# One-hand pick tool for 5 inch photomasks

**Who and why**
Lithography operators carry bare quartz masks between boxes, aligners and wet benches. Fingers and tweezers leave particles, chips and charge. They need a hand tool that grips a mask by two opposite edges.

**Must fit**
- Masks to SEMI P1: 126.6 to 127 mm square, 2.3 mm thick, 81 g
- Box rests that leave 5 mm free under the mask's edges
- The bench stand already in use, whose pocket, open at the back, takes a tool body 60 × 38 mm in plan

**Holding the mask**
- Held with the hand relaxed, at 10 to 20 N on each edge
- Holds 0.9 kg, as a margin for jerks
- Touches only the edges and the outermost 2 mm of the faces
- At least 2 mm clear on each side before gripping
- Mask centred side to side within 1 mm, rocking no more than 1°
- Still picks up when held 2 mm too high or too low

**In the hand**
- One gloved hand; grip span up to 80 mm
- Up to 50 N at mid-grip to release fully
- 10 N of carrying pressure at mid-grip must not loosen the mask
- Survives a 250 N squeeze at mid-grip
- 20 mm between the underside of mid-grip and the mask's plane, for fingers
- Up to 400 g and 300 mm long

**Surroundings**
- ISO class 3 air, 15 to 40 °C, no grease
- Wiped with isopropanol; the gripping end may dip in isopropanol or pure water
- Drains charge from mask to earthed operator through 1 MΩ to 1 GΩ
- Worn mask contacts can be renewed alone

**Business**
- 200 a year
- Factory cost up to €300; tooling repaid within two years

**Maker**
A precision workshop with turning, sheet metal work, milling, welding, wire forming and printing. Regular suppliers cast, mould plastics and rubber, extrude, wind springs, plate and anodise.

---

## What the brief turns into

The mask must stay held when the hand does nothing, so a spring grips and the hand only releases. Three load cases follow:

- **Carrying:** 10 to 20 N on each edge, plus 4.4 N down on each side from the 0.9 kg load.
- **Releasing:** no more than 50 N at mid-grip.
- **Hard squeeze:** 250 N, which must end on a stop and not in the mechanism.

## Reaching two edges 127 mm apart from a 60 mm body

1. **Swinging arms, not sliding ones.** The stand fixes the body at 60 × 38 mm, and the pads sit about 92 mm ahead of the pivots. Sliding arms, even one above the other, would have guides of at most 60 mm. At a friction of 0.2 each would drag with 2 × 0.2 × 92/60 = 0.61 of the grip, which would make the grip uncertain and rub off dust. Each arm therefore turns on a 6 mm shaft.

2. **Two geared carriers.** A single shared pivot would not keep the two sides in step by itself. Here each arm sits in a carrier with a toothed sector: module 2, pitch radius 21 mm, shafts 42 mm apart. The 0.15 mm backlash is 0.66 mm between the pads, or 0.33 mm at the mask's centre.

3. **Arms of 5 mm square 304 bar.** They are bent 1.25° past square. The pads are then parallel on the mask, and without it close 2 mm further a side. Under 14.5 N an arm bends about 0.9 mm: F(L³/3 + 42L²)/EI with L = 92 mm. A 4 mm bar would bend about 2 mm and use up that overtravel, so the rest stop would take part of the grip.

4. **Pads at 20° to the handle.** With the mask level, the underside of mid-grip is 30 mm above the mask's plane. With the pads in line with the handle, the fingers would hang below the mask.

## Gripping without the hand's help

5. **Closing spring between the carriers' tails.** The wire is 1.7 mm, the outside 10 mm, with 8 active coils, fitted at 23 mm from 28.6 mm free. At about 16 N/mm it gives 89 N at rest and about 94 N on the mask. Each pad gets 94 × 14.3/92 = 14.6 N.

6. **PEEK carriers.** The spring never rests, and acetal would creep under it. Dissipative PEEK costs more, so it is kept to these two pieces.

7. **A vee, a groove and a cushion.** Each pad has a vee, 7 mm wide at its mouth, that leads the 2.3 mm edge into a 2.6 mm groove. Centred on the groove, it would forgive (7 − 2.3)/2 = 2.35 mm of height error when it reaches the edge. But the pads sink about 0.8 mm before that, which would leave about 1.5 mm when held low. The vee therefore sits 0.9 mm higher than the groove, and catches 2.35 + 0.9 − 0.8 = 2.45 mm low and 2.35 − 0.9 + 0.8 = 2.25 mm high. The pad's foot rises with it, from 2.5 to 1.6 mm under the mask; the lower foot would touch the box's floor when held 2 mm low. A fluoroelastomer insert takes the edge 0.6 mm inside the groove. It is static-dissipative, because with 0.3 mm of play the cushions can hold the mask clear of both walls, and plain rubber would then keep the charge on it. The lower wall, 1.45 mm thick, guards against a drop.

## Releasing with a squeeze that cannot loosen by accident

8. **Lever, slide, lugs.** Raising the lever 11° pushes a slide about 1.5 mm forward. The slide presses a lug on each carrier, 15 mm from its shaft, and turns it 5.6°. The lever's nose and the lugs turn about crossed axes, so direct contact would be at a point. The flat slide gives each a line.

9. **Return spring under the lever.** Without it, 10 N of finger pressure would put 10 × 96/7.2 = 133 N on the slide and take about three-quarters of the grip. A 55 N spring, 23.5 mm behind the hinge, holds the lever down until 55 × 23.5/96 = 13.5 N at mid-grip.

10. **Release force.** Fully open, the slide needs about 250 N at a 7.9 mm lever, 2.0 N·m. The return spring adds 1.9 N·m. Over 96 mm that is about 40 N, before friction.

11. **An adjustable open stop.** An M8 screw in the handle's neck meets the strip on the lever 39.5 mm behind the hinge, before either spring is solid. Under 250 N it carries about 510 N on its 5.5 mm flat point, or 21 MPa. The strip's crown slopes so that the point lands squarely. A side screw with a nylon tip locks the stop.

## Making 200 a year for €300

Moulds for housing, handle and lever might cost €45,000. Over two years' 400 tools that is more than €110 each, over a third of the cost aim. The plastics are therefore milled from stock, and one pad serves both sides.

- **Housing, handle, lever, pads:** dissipative acetal. Pocket corners are round and hollows wider than the cutter. The handle includes the head's cover.
- **Strip:** plain blue acetal, outside the charge path.
- **Carriers:** teeth and bore milled together, with tooth gaps open to a small end mill.
- **Slide:** aluminium 6061-T6, milled, tumbled and hard anodised. It rubs only on plastics.
- **Arms:** wire-bent at 15 mm radius, drilled in a jig, polished.
- **Inserts:** static-dissipative fluoroelastomer, compression moulded. Rubber this small needs only a simple tool.
- **Springs:** wound to order and passivated.
- **Bought:** dowels, grooved pins, countersunk M4 screws, set screws and a hinge pin with a pulling thread.

## Putting it together

1. Press the two shafts into the housing.
2. Screw the strip to the lever, lay the lever in its slot and press in the hinge pin.
3. Lay in the slide.
4. Pin each arm to its carrier and pad, then button in the insert.
5. Lower the jaws onto their shafts one after the other, teeth in time.
6. Squeeze the closing spring and push it down into its open-topped seats.
7. Stand the return spring in the lever.
8. Fit the open stop and lock screw to the handle, and screw the handle down.
9. True the arms and set the stop on a dummy mask.

## Check against the brief

| Target | Verdict |
|---|---|
| Body for the stand, 60 × 38 mm | Met |
| 10 to 20 N on each edge | Met by calculation: 14.6 N, an estimated 13 N after creep |
| Holds 0.9 kg | To be tested; friction alone needs 8.8/29 = 0.30 |
| Contact within 2 mm of the edge | Met: under 1 mm with the insert pressed in |
| 2 mm clear each side | Met: 2.8 mm at the lips' rear ends, the narrowest place, on a 127 mm mask |
| Centred within 1 mm | Met: 0.33 mm from backlash, arms trued |
| Rocks up to 1° | 0.3 mm play over 25 mm is 0.7°; to be tested on masks with large edge chamfers |
| 2 mm height error | Met by calculation: the raised vee catches 2.45 mm low and 2.25 mm high |
| 5 mm free under the mask | Met by calculation: when held 2 mm low, the pads sink about 0.8 mm before the vee catches the edge and leads them up again. With 1.6 mm of pad and 2 mm of error that makes 4.4 mm, and 0.03 mm of play on the shafts lets the pads droop 0.03 × 92/11.5 = 0.24 mm more, to about 4.6 mm; to be checked in a box |
| Grip span up to 80 mm | Met: about 70 mm |
| Release up to 50 N | 40 N calculated; friction to be tested |
| 10 N carrying pressure at mid-grip | Met: 13.5 N |
| 250 N squeeze | To be tested; the lever sees about 25 MPa, an estimated 38 MPa at its corner |
| 20 mm finger room | Met: 30 mm at mid-grip |
| 400 g, 300 mm | Met: 360 g, 261 mm |
| Class 3 air, no grease | Runs dry; particles to be tested |
| 15 to 40 °C | Met by calculation: at 40 °C the acetal housing parts the shafts by 42 × 0.00011 × 20 = 0.09 mm, and the centring error stays under 0.5 mm; at 15 °C the teeth lose only 0.02 mm of backlash |
| Wiping and dipping | Met: the gripping end's 304, acetal and fluoroelastomer bear isopropanol and pure water, and the other materials bear wiping |
| Charge path | To be tested: charge leaves through the dissipative inserts, which always press on the edges. Insert, pad, carrier, housing and handle lie in series, so on one side alone they may average 1000/5 = 200 MΩ, while the grades of rubber and acetal allow up to 1 GΩ. The stock must be ordered with lower upper limits, so that the sum stays within 1 GΩ. The path's resistance and the rubber's shedding of particles are to be tested |
| Contacts renewable | Met: inserts push out from behind, and pads come off once their pins are drifted out |
| €300, tooling repaid | Not costed |

Choices that serve the cost are milled stock, bent bar, one pad for both sides and bought pins.

**Trade-offs accepted**

- The pad's lower lip ends 0.15 mm thick, to pass under the mask. It can be damaged.
- Near the lever's end, carrying pressure starts to lift the lever at just under 10 N.
- The carriers turn in the head's plane, 20° from the mask's, so the pads sink about 1.3 mm as they close.
- The hand cannot add to the grip.
- The head is not sealed against liquid, and acetal does not bear strong acids.
- Laid on its underside, the tool's lips clear the bench by under 2 mm. It belongs in its stand or on its back.

design.py (build123d, millimetres) builds the pieces and their assembly, and ends with product, the parts list, where each made piece names the folder of its shop programs. Its other words: bodies: what moves as one, the first standing still; joins: how the copies of a body hold; joints: a tree, each at 0 in the pose drawn; stops: copies that meet at the end of a range; couples: gears, screws, belts and cables; followers: pushed along until they touch; springs: their two ends; order: each copy with the way it comes from, and how far; show: about six seconds of the product at work; stands: false if it is held, hung or bolted down; carries: the load of its use; yearly: how many are made in a year; spec: the ratings, loads, sizes and flows of such a product.

FILE: design.py
"""Side pick for 5 inch photomasks: a spring closes two geared arms, a lever opens them."""
from math import acos, cos, pi, radians, sin, tan

from build123d import *


# Head: x runs back from its front face, z up from its top
HEAD_L, HEAD_W, HEAD_H, HEAD_R, EDGE_R = 38, 60, 46.5, 10, 2
HEAD_PLAN = [(0, HEAD_W / 2, HEAD_R), (HEAD_L, HEAD_W / 2, HEAD_R)]
SEAM_Z = -11.5  # joint of housing and cover
HEAD_TOP = 69  # above the floor
SIDES = (-1, 1)  # left, right
COVER_SCREWS = [(25.5, -20), (25.5, 20)]
M4, M4_CLEAR, M4_HEAD, M4_SINK = 4, 4.5, 9, 9.2  # ISO 10642
SUNK = (M4_SINK - M4_HEAD) / 2
COVER_SCREW_L, COVER_TAP, STRIP_SCREW_L, STRIP_TAP = 20, 10, 14, 10.3
PITCH = {4: 0.7, 8: 1.25}
UNDER_TAP, UNDER_REAMER = 1.2, 0.5
DOWEL, PIN, PIN_L = 6, 2, 12
TIGHT, FREE = -0.03, 0.03  # reamers for pressed and running dowels

# Handle
GRIP_W, GRIP_END, GRIP_Z, NECK_Z, NECK_R = 22, 167, -19, 3.5, 4.5
NECK_X = HEAD_L + 0.1
GRIP_SIDE = [(NECK_X, 0, 0), (43.6, 0, 3), (48, NECK_Z, 3), (65, NECK_Z, 3), (71, -3, 5), (120, 2),
             (GRIP_END, -2.5, 6), (GRIP_END, GRIP_Z, 5), (NECK_X, GRIP_Z, 0)]
OPEN_STOP_X, KEY_HOLE, LOCK_Z = 61, 5, -7  # the stop is set through the hole in the neck, and locked from the side
OPEN_STOP_D, OPEN_STOP_L, OPEN_STOP_TAP, OPEN_STOP_CORE, OPEN_STOP_DRILL = 8, 20, 17.5, 6.8, 19.5
LOCK_L, LOCK_TIP_D, LOCK_TIP_OUT, LOCK_TIP_IN = 7, 2, 1, 0.9  # a nylon tip spares the stop's thread
WINDOW_X, WINDOW_W = 13, 8

# Arms
BAR, ARM_X, ARM_Y, ARM_Z, BEND_R = 5, 12.5, 68.5, -8.5, 15
ARM_LEVEL, ARM_FALL, ARM_RISE, SLANT = 23, 52, 31, 20
ARM_ROOT, ARM_PINS = 6, (9, 17)
TOE = 1.25  # bent past square: the pads are parallel on the mask, and close 2 mm a side further without it
ARM_KNEE = Vector(-ARM_LEVEL, 0, 0) + Vector(-ARM_FALL, 0, 0).rotate(Axis.Y, -SLANT)  # from the elbow
ARM_TIP = ARM_KNEE + Vector(-ARM_RISE, 0, 0).rotate(Axis.Y, SLANT)

# Pads, about the arm's axis, y toward the mask. A vee leads the edge of a SEMI P1 5009 mask into the groove
MASK, MASK_T, MASK_PLAY = 126.6, 2.3, 0.3
PAD_L, PAD_OVERHANG, PAD_PINS = 25, 0.5, (-7.5, 7.5)
PAD_BACK, PAD_FACE, PAD_TOP, PAD_WAIST, PAD_EDGE = -5.5, 8, BAR / 2, -5.5, 1
PAD_WEB, PAD_HEEL, GROOVE_Y = -0.5, 1.1, 1.5
GROOVE_Z, GROOVE_W, VEE, VEE_LIFT, LIP = -7.2, MASK_T + MASK_PLAY, 2.2, 0.9, 0.15  # the lip passes under the mask's chamfer
PAD_FOOT = GROOVE_Z - GROOVE_W / 2 - VEE + VEE_LIFT - LIP  # vee and foot are lifted because the pads sink as they close

# Inserts: cushions sunk in the grooves, buttoned through the pads' webs
INSERT_L, INSERT_W, INSERT_H = 23, 2.4, ARM_Y - MASK / 2 - GROOVE_Y
STEMS, STEM_D, STEM_L, BARB_D, BARB_TIP, BARB_L = (-8, 8), PIN, GROOVE_Y - PAD_WEB, 2.8, 1.2, 2

# Carriers, about their shafts, at the head's heights; y as for the right one
MODULE, TEETH, PRESSURE, BACKLASH, ROOT_FILLET = 2, 21, 20, 0.15, 0.8
SHAFT_Y = MODULE * TEETH / 2
ROOT_R, TIP_R = SHAFT_Y - 1.25 * MODULE, SHAFT_Y + MODULE
SHAFTS, SHAFT_L = [(ARM_X, -SHAFT_Y), (ARM_X, SHAFT_Y)], 28
HUB_R, BORE_LEAD = 6, 7
JAW_SWING, SLIDE_RUN = 6.5, 1.7  # with the jaws prised apart; the lever gives 5.6 degrees and 1.5 mm
CARRIER_TOP, SLOT_Z, CARRIER_Z = ARM_Z + BAR / 2, ARM_Z - BAR / 2, -18
TAIL_END, TAIL_IN, TAIL_OUT = 22, -14.5, -6
LUG_X, LUG_Y, LUG_R, LUG_H = -2.5, -15, 3, 5
SPRING_X, SPRING_Z, SPRING_FLOOR, SPRING_SEAT, SPRING_SEAT_DEEP = 14.3, -11.2, -16.5, 12.4, 5  # seats open at the top, under the cover
SPRING_SEAT_R = 1.5
CLOSING = {"wire": 1.7, "outer": 10, "active_coils": 8, "free_length": 28.6,  # 89 N fitted: 14 to 15 N on each pad
           "fitted_length": 2 * (SHAFT_Y + TAIL_IN + SPRING_SEAT_DEEP)}

# Lever and strip, about the hinge, x along the strip
HINGE_X, HINGE_Z, HINGE_L, HINGE_END, PULL_TAP = 21.5, -29.5, 40, -13, 6
LEVER_W, LEVER_END, LEVER_TOP, LEVER_EDGE, DROOP = 15, 139.5, 10.5, 1.5, 13
SQUEEZE, AT_MASK = 11, 2.5  # lever angles: jaws 13.5 mm wider than the mask, and as wide as it
LEDGE_Z, SEAT_X, SEAT_Z, HEEL_X, HEEL_Z = 5.5, 34, 2.5, 20.5, -17.5
LEVER_GRIP = [(HEEL_X, HEEL_Z, 2), (38, HEEL_Z, 2), (42, -11, 8), (92, -13), (LEVER_END, -8.5, 3),
              (LEVER_END, LEDGE_Z, 2), (31, LEDGE_Z, 3), (29.5, LEVER_TOP, 2)]  # the wide radius behind the heel bears a full grip
EYE_D, EYE_R, NOSE_R, NOSE_Z, NOSE_ANGLE = 6.1, 5.5, 10, 7.2, 25
LAND_X = 11  # behind this the tongue rests on the floor of its slot
STRIP_L, STRIP_END_H, STRIP_H, STRIP_END_R = LEVER_END - SEAT_X, 4.5, 5.5, 2.5  # the crown meets the open stop squarely
STRIP_SIDE = [(0, 0, 0), (0, STRIP_END_H, STRIP_END_R), (STRIP_L / 2, STRIP_H),
              (STRIP_L, STRIP_END_H, STRIP_END_R), (STRIP_L, 0, 0)]
STRIP_SCREWS = (STRIP_L / 2 - 30, STRIP_L / 2 + 30)
RETURN_X, RETURN_Z, RETURN_SEAT = 45, -28, 10.5
LEVER_SEAT, LEVER_SEAT_X = 11, RETURN_X + 0.6 - HINGE_X  # room for the lever to swing round the spring
RETURN = {"wire": 1.4, "outer": 9.5, "active_coils": 11, "free_length": 35.5,  # 55 N fitted: it bears the fingers that carry the tool
          "fitted_length": 26}

# Slide and the inside of the head
SLIDE_X, SLIDE_L, SLIDE_W, SLIDE_H, SLIDE_WEB = ARM_X + LUG_X + LUG_R, 13, 22, 5, 3
CEILING_Z, FLOOR_Z, CHANNEL_Z, LEVER_SLOT_Z = -5.7, -18.5, -23.5, -35.5
WELL_R, SLOT_HALF, CHANNEL_HALF = HUB_R + 0.5, LEVER_W / 2 + 0.2, SLIDE_W / 2 + 0.1
ROOM_FRONT, ROOM_BACK, ROOM_HALF, CHANNEL_BACK, SLOT_FRONT = 4, 35.5, 15.5, 30, 11.5
ROOM = [(ROOM_FRONT, SHAFT_Y + WELL_R, WELL_R), (ARM_X + WELL_R, SHAFT_Y + WELL_R, WELL_R),
        (ARM_X + WELL_R, ROOM_HALF, 3), (ROOM_BACK, ROOM_HALF, 3.5)]
CHANNEL = [(ROOM_FRONT, CHANNEL_HALF, 3.5), (CHANNEL_BACK, CHANNEL_HALF, 3.5)]
LEVER_SLOT = [(SLOT_FRONT, SLOT_HALF, 4.5), (HEAD_L + 6, SLOT_HALF, 4.5)]
SLIDE = [(0, SLIDE_W / 2, 1), (SLIDE_L, SLIDE_W / 2, 1), (SLIDE_L, SLOT_HALF + 0.3, 1), (SLIDE_WEB, SLOT_HALF + 0.3, 1.6)]


def outline(points):
    """A face through corners (x, y, radius); an (x, y) between two corners is the crown of an arc."""
    with BuildSketch() as sketch:
        with BuildLine():
            for a, b, c in zip(points, points[1:] + points[:1], points[2:] + points[:2]):
                if len(b) == 2:
                    ThreePointArc(a[:2], b, c[:2])
                elif len(a) == 3:
                    Line(a[:2], b[:2])
        make_face()
        for x, y, radius in (p for p in points if len(p) == 3 and p[2]):
            fillet(sketch.vertices().sort_by_distance((x, y, 0))[0], radius)
    return sketch.sketch


def symmetric(half):
    return outline(half + [(x, -y, radius) for x, y, radius in reversed(half)])


def cover_plan(end, radius=0):
    return symmetric([*HEAD_PLAN, (HEAD_L, GRIP_W / 2, NECK_R), (end, GRIP_W / 2, radius)])


def make_housing():
    with BuildPart() as housing:
        with BuildSketch(Plane.XY.offset(-HEAD_H)):
            add(symmetric(HEAD_PLAN))
        extrude(amount=HEAD_H + SEAM_Z)
        fillet(housing.edges().group_by(Axis.Z)[0], EDGE_R)
        for plan, floor in ((ROOM, FLOOR_Z), (CHANNEL, CHANNEL_Z), (LEVER_SLOT, LEVER_SLOT_Z)):
            with BuildSketch(Plane.XY.offset(floor)):
                add(symmetric(plan))
            extrude(amount=SEAM_Z - floor, mode=Mode.SUBTRACT)
        with Locations(Plane.XY.offset(SEAM_Z)):
            with Locations(*SHAFTS):
                Hole(WELL_R, SEAM_Z - CHANNEL_Z)
                Hole((DOWEL + TIGHT) / 2, SHAFT_L + UNDER_REAMER)
            with Locations(*COVER_SCREWS):
                CounterBoreHole((M4 - PITCH[M4]) / 2, M4 / 2, COVER_TAP, COVER_TAP + UNDER_TAP)
        with BuildSketch(Plane.XZ.offset(UNDER_REAMER - HINGE_END)):  # blind hinge bore from the far side
            with Locations((HINGE_X, HINGE_Z)):
                Circle((DOWEL + TIGHT) / 2)
        extrude(amount=-HEAD_W, mode=Mode.SUBTRACT)
    return housing.part


def make_handle():
    """The grip and the cover of the head."""
    with BuildPart() as handle:
        with BuildSketch():
            add(cover_plan(HEAD_L + 2 * NECK_R))
        extrude(amount=SEAM_Z)
        with BuildSketch(Plane.XZ):
            add(outline(GRIP_SIDE))
        extrude(amount=GRIP_W / 2, both=True)
        rim = [e for e in handle.edges() if abs(e.center().Z) < 0.01 and e.center().X < HEAD_L + NECK_R]
        sides = [e for e in handle.edges() if abs(e.center().Y) > 1 and e.center().X > HEAD_L + NECK_R + 0.01]
        fillet(rim + sides, EDGE_R)
        with BuildSketch(Plane.XY.offset(SEAM_Z)):
            add(symmetric(ROOM))
            with Locations((WINDOW_X, 0)):
                Rectangle(WINDOW_W, HEAD_W)
        extrude(amount=CEILING_Z - SEAM_Z, mode=Mode.SUBTRACT)
        with Locations(*COVER_SCREWS):
            CounterSinkHole(M4_CLEAR / 2, M4_SINK / 2, counter_sink_angle=90)
        with Locations(Pos(OPEN_STOP_X, 0, GRIP_Z) * Rot(X=180)):
            CounterBoreHole(OPEN_STOP_CORE / 2, OPEN_STOP_D / 2, OPEN_STOP_TAP, OPEN_STOP_DRILL)
            Hole(KEY_HOLE / 2)
        with Locations(Pos(RETURN_X, 0, RETURN_Z) * Rot(X=180)):
            Hole(RETURN_SEAT / 2, RETURN["fitted_length"])
        with BuildSketch(Plane.XZ):
            with Locations((OPEN_STOP_X, LOCK_Z)):
                Circle(M4 / 2)
        extrude(amount=GRIP_W / 2, mode=Mode.SUBTRACT)
    return handle.part


def lever_side():
    """The tongue is laid out as it lies at rest: its nose on the slide, its land on the floor of the slot."""
    centre, floor = Vector(SLIDE_X + SLIDE_WEB + NOSE_R - HINGE_X, NOSE_Z), LEVER_SLOT_Z - HINGE_Z
    brow, tip, chin = (centre + Vector(-NOSE_R, 0).rotate(Axis.Z, angle) for angle in (-NOSE_ANGLE, 0, NOSE_ANGLE))
    root = (HEEL_X + floor * sin(radians(DROOP))) / cos(radians(DROOP))
    tongue = [(brow, 2), (tip,), (chin, 3), ((-EYE_R, -EYE_R), 4), ((EYE_R, -EYE_R), 10), ((LAND_X, floor), 10), ((root, floor), 3)]
    return outline([(*list(Vector(corner).rotate(Axis.Z, DROOP))[:2], *radius) for corner, *radius in tongue] + LEVER_GRIP)


def make_lever():
    with BuildPart() as lever:
        with BuildSketch(Plane.XZ):
            add(lever_side())
        extrude(amount=LEVER_W / 2, both=True)
        fillet(lever.faces().filter_by(Axis.Y).edges(), LEVER_EDGE)
        with Locations(Plane.XZ):
            Hole(EYE_D / 2)
        with Locations((SEAT_X, 0, SEAT_Z)):
            Box(STRIP_L, LEVER_W, LEDGE_Z, align=(Align.MIN, Align.CENTER, Align.MIN), mode=Mode.SUBTRACT)
            with Locations(*[(x, 0) for x in STRIP_SCREWS]):
                CounterBoreHole((M4 - PITCH[M4]) / 2, M4 / 2, STRIP_TAP, STRIP_TAP + UNDER_TAP)
        with Locations(Rot(Y=-DROOP) * Pos(LEVER_SEAT_X, 0, RETURN_Z - HINGE_Z)):
            Cylinder(LEVER_SEAT / 2, LEVER_TOP, align=(Align.CENTER, Align.CENTER, Align.MIN), mode=Mode.SUBTRACT)
    return lever.part


def strip_top(x):
    return STRIP_H - (STRIP_H - STRIP_END_H) * (2 * x / STRIP_L - 1) ** 2


def make_strip():
    with BuildPart() as strip:
        with BuildSketch(Plane.XZ):
            add(outline(STRIP_SIDE))
        extrude(amount=LEVER_W / 2, both=True)
        fillet([e for e in strip.faces().filter_by(Axis.Y).edges() if e.center().Z > 0.1], EDGE_R)
        with Locations(*[(x, 0, strip_top(x) + 1) for x in STRIP_SCREWS]):
            CounterSinkHole(M4_CLEAR / 2, M4_SINK / 2 + 1, counter_sink_angle=90)
    return strip.part


def make_slide():
    with BuildPart() as slide:
        with BuildSketch():
            add(symmetric(SLIDE))
        extrude(amount=SLIDE_H)
    return slide.part


def tooth(middle):
    """The corners of an involute tooth that stands so many pitches behind the line of the shafts."""
    base = SHAFT_Y * cos(radians(PRESSURE))

    def flank(radius, way):
        roll, pitch_roll = acos(min(base / radius, 1)), radians(PRESSURE)
        half = (pi * MODULE - BACKLASH) / 4 / SHAFT_Y + tan(pitch_roll) - pitch_roll - tan(roll) + roll
        angle = 2 * pi * middle / TEETH + way * half
        return radius * sin(angle), -radius * cos(angle)

    return [(*flank(ROOT_R, -1), ROOT_FILLET), (*flank(base, -1), 0), flank(SHAFT_Y, -1), (*flank(TIP_R, -1), 0),
            (*flank(TIP_R, 1), 0), flank(SHAFT_Y, 1), (*flank(base, 1), 0), (*flank(ROOT_R, 1), ROOT_FILLET)]


def carrier_plan(side):
    """Hub, sector and tail. Two teeth of the left carrier (side -1) lie between three of the right one."""
    teeth = [p for middle in ((-0.75, 0.25, 1.25) if side > 0 else (-0.25, 0.75)) for p in tooth(middle)]
    front = [] if side > 0 else [(-HUB_R, 1 - ROOT_R, 1), teeth[0]]
    points = [(HUB_R, 0, 0), (0, HUB_R), (-HUB_R, 0, 0), *front, *teeth[1:-1], (teeth[-2][0], TAIL_IN, 2.7),
              (TAIL_END, TAIL_IN, 1), (TAIL_END, TAIL_OUT, 2.5), (HUB_R, TAIL_OUT, 3)]
    return outline([(x, side * y, *radius) for x, y, *radius in points])


def spring_seat(side):
    with BuildSketch() as seat:
        with Locations((SPRING_X, side * (TAIL_IN + (SPRING_SEAT_DEEP - SPRING_SEAT_R) / 2))):
            RectangleRounded(SPRING_SEAT, SPRING_SEAT_DEEP + SPRING_SEAT_R, SPRING_SEAT_R)
    return seat.sketch


def make_carrier(side):
    with BuildPart() as carrier:
        with BuildSketch(Plane.XY.offset(CARRIER_Z)):
            add(carrier_plan(side))
        extrude(amount=CARRIER_TOP - CARRIER_Z)
        with BuildSketch(Plane.XY.offset(CARRIER_Z)):
            Circle(HUB_R)
        extrude(amount=CHANNEL_Z - CARRIER_Z)
        with BuildSketch(Plane.XY.offset(CARRIER_Z)):
            with Locations((LUG_X, side * LUG_Y)):
                Circle(LUG_R)
        extrude(amount=-LUG_H)
        with BuildSketch(Plane.XY.offset(SLOT_Z)):
            Rectangle(BAR, 2 * TIP_R)
            with Locations((0, -side * SHAFT_Y)):
                Rectangle(2 * TAIL_END, 2 * ARM_ROOT)
        extrude(amount=BAR, mode=Mode.SUBTRACT)
        with Locations(Pos(Z=CHANNEL_Z) * Rot(X=180)):
            CounterSinkHole((DOWEL + FREE) / 2, BORE_LEAD / 2, counter_sink_angle=90)
        with BuildSketch(Plane.XY.offset(SPRING_FLOOR)):
            add(spring_seat(side))
        extrude(amount=CARRIER_TOP - SPRING_FLOOR, mode=Mode.SUBTRACT)
        with Locations(*[Pos(-HUB_R, side * (y - SHAFT_Y), ARM_Z) * Rot(Y=-90) for y in ARM_PINS]):
            Hole(PIN / 2)  # right through, for a drift
    return carrier.part


def elbow(side):
    return Pos(ARM_X, side * ARM_Y, ARM_Z) * Rot(Z=side * TOE)


def pad_place(side):
    return elbow(side) * Pos(ARM_TIP) * Rot(Y=SLANT) * Pos(X=PAD_L / 2 - PAD_OVERHANG) * Rot(Z=90 + 90 * side)


def pad_way(side, *way):
    return (pad_place(side) * Pos(*way)).position - pad_place(side).position


def make_arm(side):
    corners = [(elbow(side) * Pos(p)).position for p in ((0, 0, 0), (-ARM_LEVEL, 0, 0), ARM_KNEE, ARM_TIP)]
    with BuildPart() as arm:
        with BuildLine():
            FilletPolyline((ARM_X, side * ARM_ROOT, ARM_Z), *corners, radius=BEND_R)
        with BuildSketch(Plane.XZ.offset(-side * ARM_ROOT)):
            with Locations((ARM_X, ARM_Z)):
                Rectangle(BAR, BAR)
        sweep()
        with Locations(*[Pos(ARM_X, side * y, ARM_Z) * Rot(Y=90) for y in ARM_PINS], *[pad_place(side) * Pos(X=x) * Rot(X=90) for x in PAD_PINS]):
            Cylinder(PIN / 2, 2 * BAR, mode=Mode.SUBTRACT)
    return arm.part


def make_pad():
    upper, lower, throat = GROOVE_Z + GROOVE_W / 2, GROOVE_Z - GROOVE_W / 2, PAD_FACE - VEE
    with BuildPart() as pad:
        with BuildSketch(Plane.YZ):
            Polygon((PAD_FACE, PAD_TOP - PAD_EDGE), (PAD_FACE - PAD_EDGE, PAD_TOP), (PAD_BACK + PAD_EDGE, PAD_TOP),
                    (PAD_BACK, PAD_TOP - PAD_EDGE), (PAD_BACK, PAD_WAIST + PAD_EDGE), (PAD_BACK + PAD_EDGE, PAD_WAIST),
                    (PAD_WEB, PAD_WAIST), (PAD_WEB, PAD_FOOT + PAD_HEEL), (PAD_WEB + PAD_HEEL, PAD_FOOT), (PAD_FACE, PAD_FOOT),
                    (PAD_FACE, lower - VEE + VEE_LIFT), (throat, lower), (GROOVE_Y, lower), (GROOVE_Y, upper), (throat, upper),
                    (PAD_FACE, upper + VEE + VEE_LIFT), align=None)
            Rectangle(BAR, BAR, mode=Mode.SUBTRACT)
        extrude(amount=PAD_L / 2, both=True)
        with Locations(*[Pos(X=x) * Rot(X=90) for x in PAD_PINS], *[Pos(x, 0, GROOVE_Z) * Rot(X=90) for x in STEMS]):
            Hole(PIN / 2)
    return pad.part


def make_insert():
    with BuildPart() as insert:
        with BuildSketch():
            RectangleRounded(INSERT_L, INSERT_W, 0.5)
        extrude(amount=INSERT_H)
        with Locations(*[(x, 0, -STEM_L) for x in STEMS]):
            Cylinder(STEM_D / 2, STEM_L, align=(Align.CENTER, Align.CENTER, Align.MIN))
            Cone(BARB_TIP / 2, BARB_D / 2, BARB_L, align=(Align.CENTER, Align.CENTER, Align.MAX))
    return insert.part


def make_spring(coil):
    with BuildPart() as spring:
        with BuildSketch():
            Circle(coil["outer"] / 2)
            Circle(coil["outer"] / 2 - coil["wire"], mode=Mode.SUBTRACT)
        extrude(amount=coil["fitted_length"])
    return spring.part


def make_dowel(d, length):
    with BuildPart() as dowel:
        with BuildSketch():
            Circle(d / 2)
        extrude(amount=length)
        chamfer(dowel.edges().filter_by(GeomType.CIRCLE), d / 10)
    return dowel.part


def make_hinge_pin():
    """An M4 screw in its outer end pulls it out of the blind bore."""
    with BuildPart() as pin:
        add(make_dowel(DOWEL, HINGE_L))
        with Locations((0, 0, HINGE_L)):
            Hole(M4 / 2, PULL_TAP)
    return pin.part


def make_screw(length):
    head_h = (M4_HEAD - M4) / 2
    with BuildPart() as screw:
        with BuildSketch(Plane.XZ):
            Polygon((0, 0), (0, -length), (M4 / 2, -length), (M4 / 2, -head_h), (M4_HEAD / 2, 0), align=None)
        revolve(axis=Axis.Z)
        with BuildSketch():
            RegularPolygon(1.25, 6, major_radius=False)
        extrude(amount=-1.8, mode=Mode.SUBTRACT)
    return screw.part


def make_set_screw(d, length):
    with BuildPart() as screw:
        with BuildSketch():
            Circle(d / 2)
        extrude(amount=-length)
        chamfer(screw.edges().sort_by(Axis.Z)[0], PITCH[d])
        with BuildSketch():
            RegularPolygon(d / 4, 6, major_radius=False)
        extrude(amount=-d / 2, mode=Mode.SUBTRACT)
    return screw.part


def make_lock_screw():
    with BuildPart() as screw:
        with Locations((0, 0, LOCK_L)):
            add(make_set_screw(M4, LOCK_L - LOCK_TIP_OUT))
        Hole(LOCK_TIP_D / 2, LOCK_TIP_OUT + LOCK_TIP_IN)
    return screw.part


def at(x, y, z):
    return [x, y, z + HEAD_TOP]


HEAD = Pos(Z=HEAD_TOP)
LEVER = HEAD * Pos(HINGE_X, 0, HINGE_Z) * Rot(Y=DROOP)
STRIP = LEVER * Pos(SEAT_X, 0, SEAT_Z)
LOCK = HEAD * Pos(OPEN_STOP_X, -OPEN_STOP_D / 2, LOCK_Z) * Rot(X=90)
STOP_REACH, SQUEEZED = OPEN_STOP_X - HINGE_X, radians(DROOP - SQUEEZE)
OPEN_STOP_Z = HINGE_Z + (SEAT_Z + strip_top(STOP_REACH - SEAT_X)) / cos(SQUEEZED) - STOP_REACH * tan(SQUEEZED)
CLOSING_ENDS = [at(ARM_X + SPRING_X, side * CLOSING["fitted_length"] / 2, SPRING_Z) for side in SIDES]
RETURN_ENDS = [at(RETURN_X, 0, RETURN_Z), at(RETURN_X, 0, RETURN_Z + RETURN["fitted_length"])]

if __name__ == "__main__":
    pad, pin, insert = make_pad(), make_dowel(PIN, PIN_L), make_insert()
    pads = [HEAD * pad_place(side) for side in SIDES]
    assembly = Compound(children=[
        HEAD * make_housing(),  # Housing-1
        HEAD * make_handle(),  # Handle-1
        LEVER * make_lever(),  # Lever-1
        STRIP * make_strip(),  # Strip-1
        HEAD * Pos(SLIDE_X, 0, CHANNEL_Z) * make_slide(),  # Slide-1
        HEAD * Pos(SHAFTS[0]) * make_carrier(-1),  # Left carrier-1
        HEAD * Pos(SHAFTS[1]) * make_carrier(1),  # Right carrier-1
        HEAD * make_arm(-1),  # Left arm-1
        HEAD * make_arm(1),  # Right arm-1
        *[place * pad for place in pads],  # Pad
        *[place * Pos(0, GROOVE_Y, GROOVE_Z) * Rot(X=-90) * insert for place in pads],  # Grip insert
        *[place * Pos(x, PAD_BACK) * Rot(X=-90) * pin for place in pads for x in PAD_PINS],  # Pad pin
        *[HEAD * Pos(ARM_X - HUB_R, side * y, ARM_Z) * Rot(Y=90) * pin for side in SIDES for y in ARM_PINS],  # Arm pin
        *[HEAD * Pos(x, y, SEAM_Z - SHAFT_L) * make_dowel(DOWEL, SHAFT_L) for x, y in SHAFTS],  # Carrier shaft
        HEAD * Pos(HINGE_X, HINGE_END, HINGE_Z) * Rot(X=-90) * make_hinge_pin(),  # Hinge pin-1
        Pos(*CLOSING_ENDS[0]) * Rot(X=-90) * make_spring(CLOSING),  # Closing spring-1
        Pos(*RETURN_ENDS[0]) * make_spring(RETURN),  # Return spring-1
        *[HEAD * Pos(x, y, -SUNK) * make_screw(COVER_SCREW_L) for x, y in COVER_SCREWS],  # Cover screw
        *[STRIP * Pos(x, 0, strip_top(x) - SUNK) * make_screw(STRIP_SCREW_L) for x in STRIP_SCREWS],  # Strip screw
        HEAD * Pos(OPEN_STOP_X, 0, OPEN_STOP_Z + OPEN_STOP_L) * make_set_screw(OPEN_STOP_D, OPEN_STOP_L),  # Open stop screw-1
        LOCK * make_lock_screw(),  # Lock screw-1
        LOCK * make_dowel(LOCK_TIP_D, LOCK_TIP_OUT + LOCK_TIP_IN),  # Lock screw tip-1
    ])


def made(folder, material, finish, **more):
    return {"folder": folder, "material": material, "finish": finish, **more}


def copies(name, *numbers):
    return [f"{name}-{n}" for n in numbers]


def put(names, way, travel):
    return {"put": names, "from": list(way), "travel": travel}


def jaw(hand, n):
    """Carrier, arm, pad, insert, two arm pins and two pad pins."""
    return [f"{hand} carrier-1"], [f"{hand} arm-1"], [f"Pad-{n}"], [f"Grip insert-{n}"], *(copies(name, 2 * n - 1, 2 * n) for name in ("Arm pin", "Pad pin"))


def jaw_joins(hand, n):
    carrier, arm, pad, insert, arm_pins, pad_pins = jaw(hand, n)
    pinned = [[a, b, "press"] for pins, held in ((arm_pins, carrier + arm), (pad_pins, pad + arm)) for a in pins for b in held]
    return [*pinned, [*insert, *pad, "snap"]]


def jaw_group(hand, n, side):
    carrier, arm, pad, insert, arm_pins, pad_pins = jaw(hand, n)
    return {"group": f"{hand} jaw", "steps": [
        {"put": carrier}, put(arm, UP, 10), put(arm_pins, (-1, 0, 0), 15), put(pad, pad_way(side, 0, 0, -1), 10),
        put(pad_pins, pad_way(side, 0, -1, 0), 15), put(insert, pad_way(side, 0, 1, 0), 12)]}


UP = Vector(0, 0, 1)
MASK_SEAT = HEAD * elbow(0) * Pos(ARM_TIP) * Rot(Y=SLANT) * Pos(PAD_L / 2 - PAD_OVERHANG, 0, GROOVE_Z - GROOVE_W / 2)
ACETAL = "acetal (POM)"
DISSIPATIVE = "static-dissipative POM-C, 1E6 to 1E9 ohm"  # the stock for all acetal between mask and hand
STAINLESS = "stainless steel 304"  # cold-drawn bar in the arms, spring-hard wire in the springs, A1 or A2 in pins and screws
BLACK, BRIGHT = "#262626 plastic", "stainless steel"
LOCK_SCREW = f"stainless socket set screw M4 x {LOCK_L - LOCK_TIP_OUT}, with a nylon tip {LOCK_TIP_OUT} mm proud"

product = {
    "name": "Photomask side pick, 5 inch",
    "yearly": 200,
    "pieces": {
        "Housing": made("housing", ACETAL, BLACK, grade=DISSIPATIVE),
        "Handle": made("handle", ACETAL, BLACK, grade=DISSIPATIVE),
        "Lever": made("lever", ACETAL, BLACK, grade=DISSIPATIVE),
        "Strip": made("strip", ACETAL, "#1238c8 plastic"),
        "Slide": made("slide", "aluminium 6061-T6", "dark grey anodised aluminium"),
        "Left carrier": made("left_carrier", "PEEK ESD", BLACK),
        "Right carrier": made("right_carrier", "PEEK ESD", BLACK),
        "Left arm": made("left_arm", STAINLESS, BRIGHT),
        "Right arm": made("right_arm", STAINLESS, BRIGHT),
        "Pad": made("pad", ACETAL, BLACK, grade=DISSIPATIVE),
        "Grip insert": made("grip_insert", "rubber FKM", "black rubber", grade="static-dissipative FKM, 1E6 to 1E9 ohm"),  # charge leaves the mask through it
        "Closing spring": made("closing_spring", STAINLESS, BRIGHT),
        "Return spring": made("return_spring", STAINLESS, BRIGHT),
        **{name: {"bought": size, "material": STAINLESS, "finish": BRIGHT} for name, size in {
            # grooved pins are drawn without the ridges that grip (2.15 across)
            "Pad pin": f"grooved pin ISO 8740 {PIN} x {PIN_L}",
            "Arm pin": f"grooved pin ISO 8740 {PIN} x {PIN_L}",
            "Carrier shaft": f"dowel pin ISO 2338 {DOWEL} h8 x {SHAFT_L}",  # captive between the floor of its seat and the arm
            "Hinge pin": f"dowel pin with pulling thread ISO 8733 {DOWEL} m6 x {HINGE_L}",
            "Cover screw": f"ISO10642 M4x{COVER_SCREW_L}",
            "Strip screw": f"ISO10642 M4x{STRIP_SCREW_L}",
            "Open stop screw": f"ISO4026 M{OPEN_STOP_D}x{OPEN_STOP_L}"}.items()},
        "Lock screw": {"bought": LOCK_SCREW, "material": STAINLESS, "finish": BRIGHT,
                       "threads": [{"male": True, "d": M4, "pitch": PITCH[M4], "from": [0, 0, LOCK_TIP_OUT], "to": [0, 0, LOCK_L]}]},
        "Lock screw tip": {"bought": LOCK_SCREW, "material": "pa66", "finish": "white nylon"},
    },
    "bodies": {
        "head": ["Housing-1", "Handle-1"],
        "lever": ["Lever-1", "Strip-1", *copies("Strip screw", 1, 2)],
        "slide": ["Slide-1"],
        "left jaw": sum(jaw("Left", 1), []),
        "right jaw": sum(jaw("Right", 2), []),
    },
    "joins": [*([name, "Housing-1", "press"] for name in ["Hinge pin-1", *copies("Carrier shaft", 1, 2)]),
              *jaw_joins("Left", 1), *jaw_joins("Right", 2)],
    "joints": [
        {"name": "squeeze", "type": "hinge", "on": "head", "moves": "lever", "at": at(HINGE_X, 0, HINGE_Z), "axis": [0, -1, 0], "range": [0, SQUEEZE]},
        {"name": "push", "type": "slide", "on": "head", "moves": "slide", "at": at(SLIDE_X, 0, CHANNEL_Z + SLIDE_H / 2), "axis": [-1, 0, 0], "range": [0, SLIDE_RUN]},
        {"name": "left swing", "type": "hinge", "on": "head", "moves": "left jaw", "at": at(*SHAFTS[0], CARRIER_Z), "axis": [0, 0, 1], "range": [0, JAW_SWING]},
        {"name": "right swing", "type": "hinge", "on": "head", "moves": "right jaw", "at": at(*SHAFTS[1], CARRIER_Z), "axis": [0, 0, -1], "range": [0, JAW_SWING]},
    ],
    "stops": [{"joint": "squeeze", "at": 0, "between": ["Lever-1", "Housing-1"]},
              {"joint": "squeeze", "at": SQUEEZE, "between": ["Strip-1", "Open stop screw-1"]}],
    "followers": [{"joint": "push", "between": ["Slide-1", "Lever-1"], "toward": -1},
                  {"joint": "right swing", "between": ["Right carrier-1", "Slide-1"], "toward": -1}],
    # the slide presses the left carrier's lug too, and the teeth only keep the jaws in step
    "couples": [{"follows": "left swing", "drive": "right swing", "ratio": 1, "between": ["Left carrier-1", "Right carrier-1"]}],
    "springs": [{"copy": "Closing spring-1", "from": ["left jaw", CLOSING_ENDS[0]], "to": ["right jaw", CLOSING_ENDS[1]]},
                {"copy": "Return spring-1", "from": ["lever", RETURN_ENDS[0]], "to": ["head", RETURN_ENDS[1]]}],
    "order": [
        {"put": ["Housing-1"]},
        put(copies("Carrier shaft", 1, 2), UP, 35),
        {"group": "lever", "steps": [{"put": ["Lever-1"]}, put(["Strip-1"], UP.rotate(Axis.Y, DROOP), 15),
                                     put(copies("Strip screw", 1, 2), UP.rotate(Axis.Y, DROOP), 20)]},
        put(["@lever"], (1, 0, 0), 30),
        put(["Hinge pin-1"], (0, 1, 0), 50),
        put(["Slide-1"], UP, 20),
        jaw_group("Left", 1, -1),
        jaw_group("Right", 2, 1),
        put(["@Left jaw"], UP, 30),
        put(["@Right jaw"], UP, 30),  # its teeth slide into mesh
        put(["Closing spring-1"], UP, 15),  # squeezed and pushed down into the open seats
        put(["Return spring-1"], UP, 20),
        {"group": "handle", "steps": [{"put": ["Handle-1"]}, put(["Open stop screw-1"], -UP, 20), put(["Lock screw-1", "Lock screw tip-1"], (0, -1, 0), 15)]},
        put(["@handle"], UP, 25),
        put(copies("Cover screw", 1, 2), UP, 25),
    ],
    "show": [{"move": {"squeeze": angle}, "seconds": 1.5} for angle in (SQUEEZE, AT_MASK, SQUEEZE, 0)],
    "carries": [{"on": ["Pad-1", "Pad-2"], "newtons": 9}],  # 0.9 kg lying in the grooves; the mask weighs 0.8 N
    "stands": False,
    "spec": {
        "size": [261, 145, 72], "grams": 360, "range_c": [15, 40],
        "mates": [["Pad-1", f"mask nest {MASK}", list(MASK_SEAT.position), list(UP.rotate(Axis.Y, SLANT))]],
        "wetted": ["Pad-1", "Pad-2", "Left arm-1", "Right arm-1", *copies("Grip insert", 1, 2), *copies("Pad pin", 1, 2, 3, 4)],
        "meets": ["isopropanol", "DI water"],
        "work": [{"drive": "squeeze", "by": "hand", "out": "right swing", "travel": 5.5}],
        "loads": [{"joint": "squeeze", "newtons": 250}],  # a full grip
    },
}
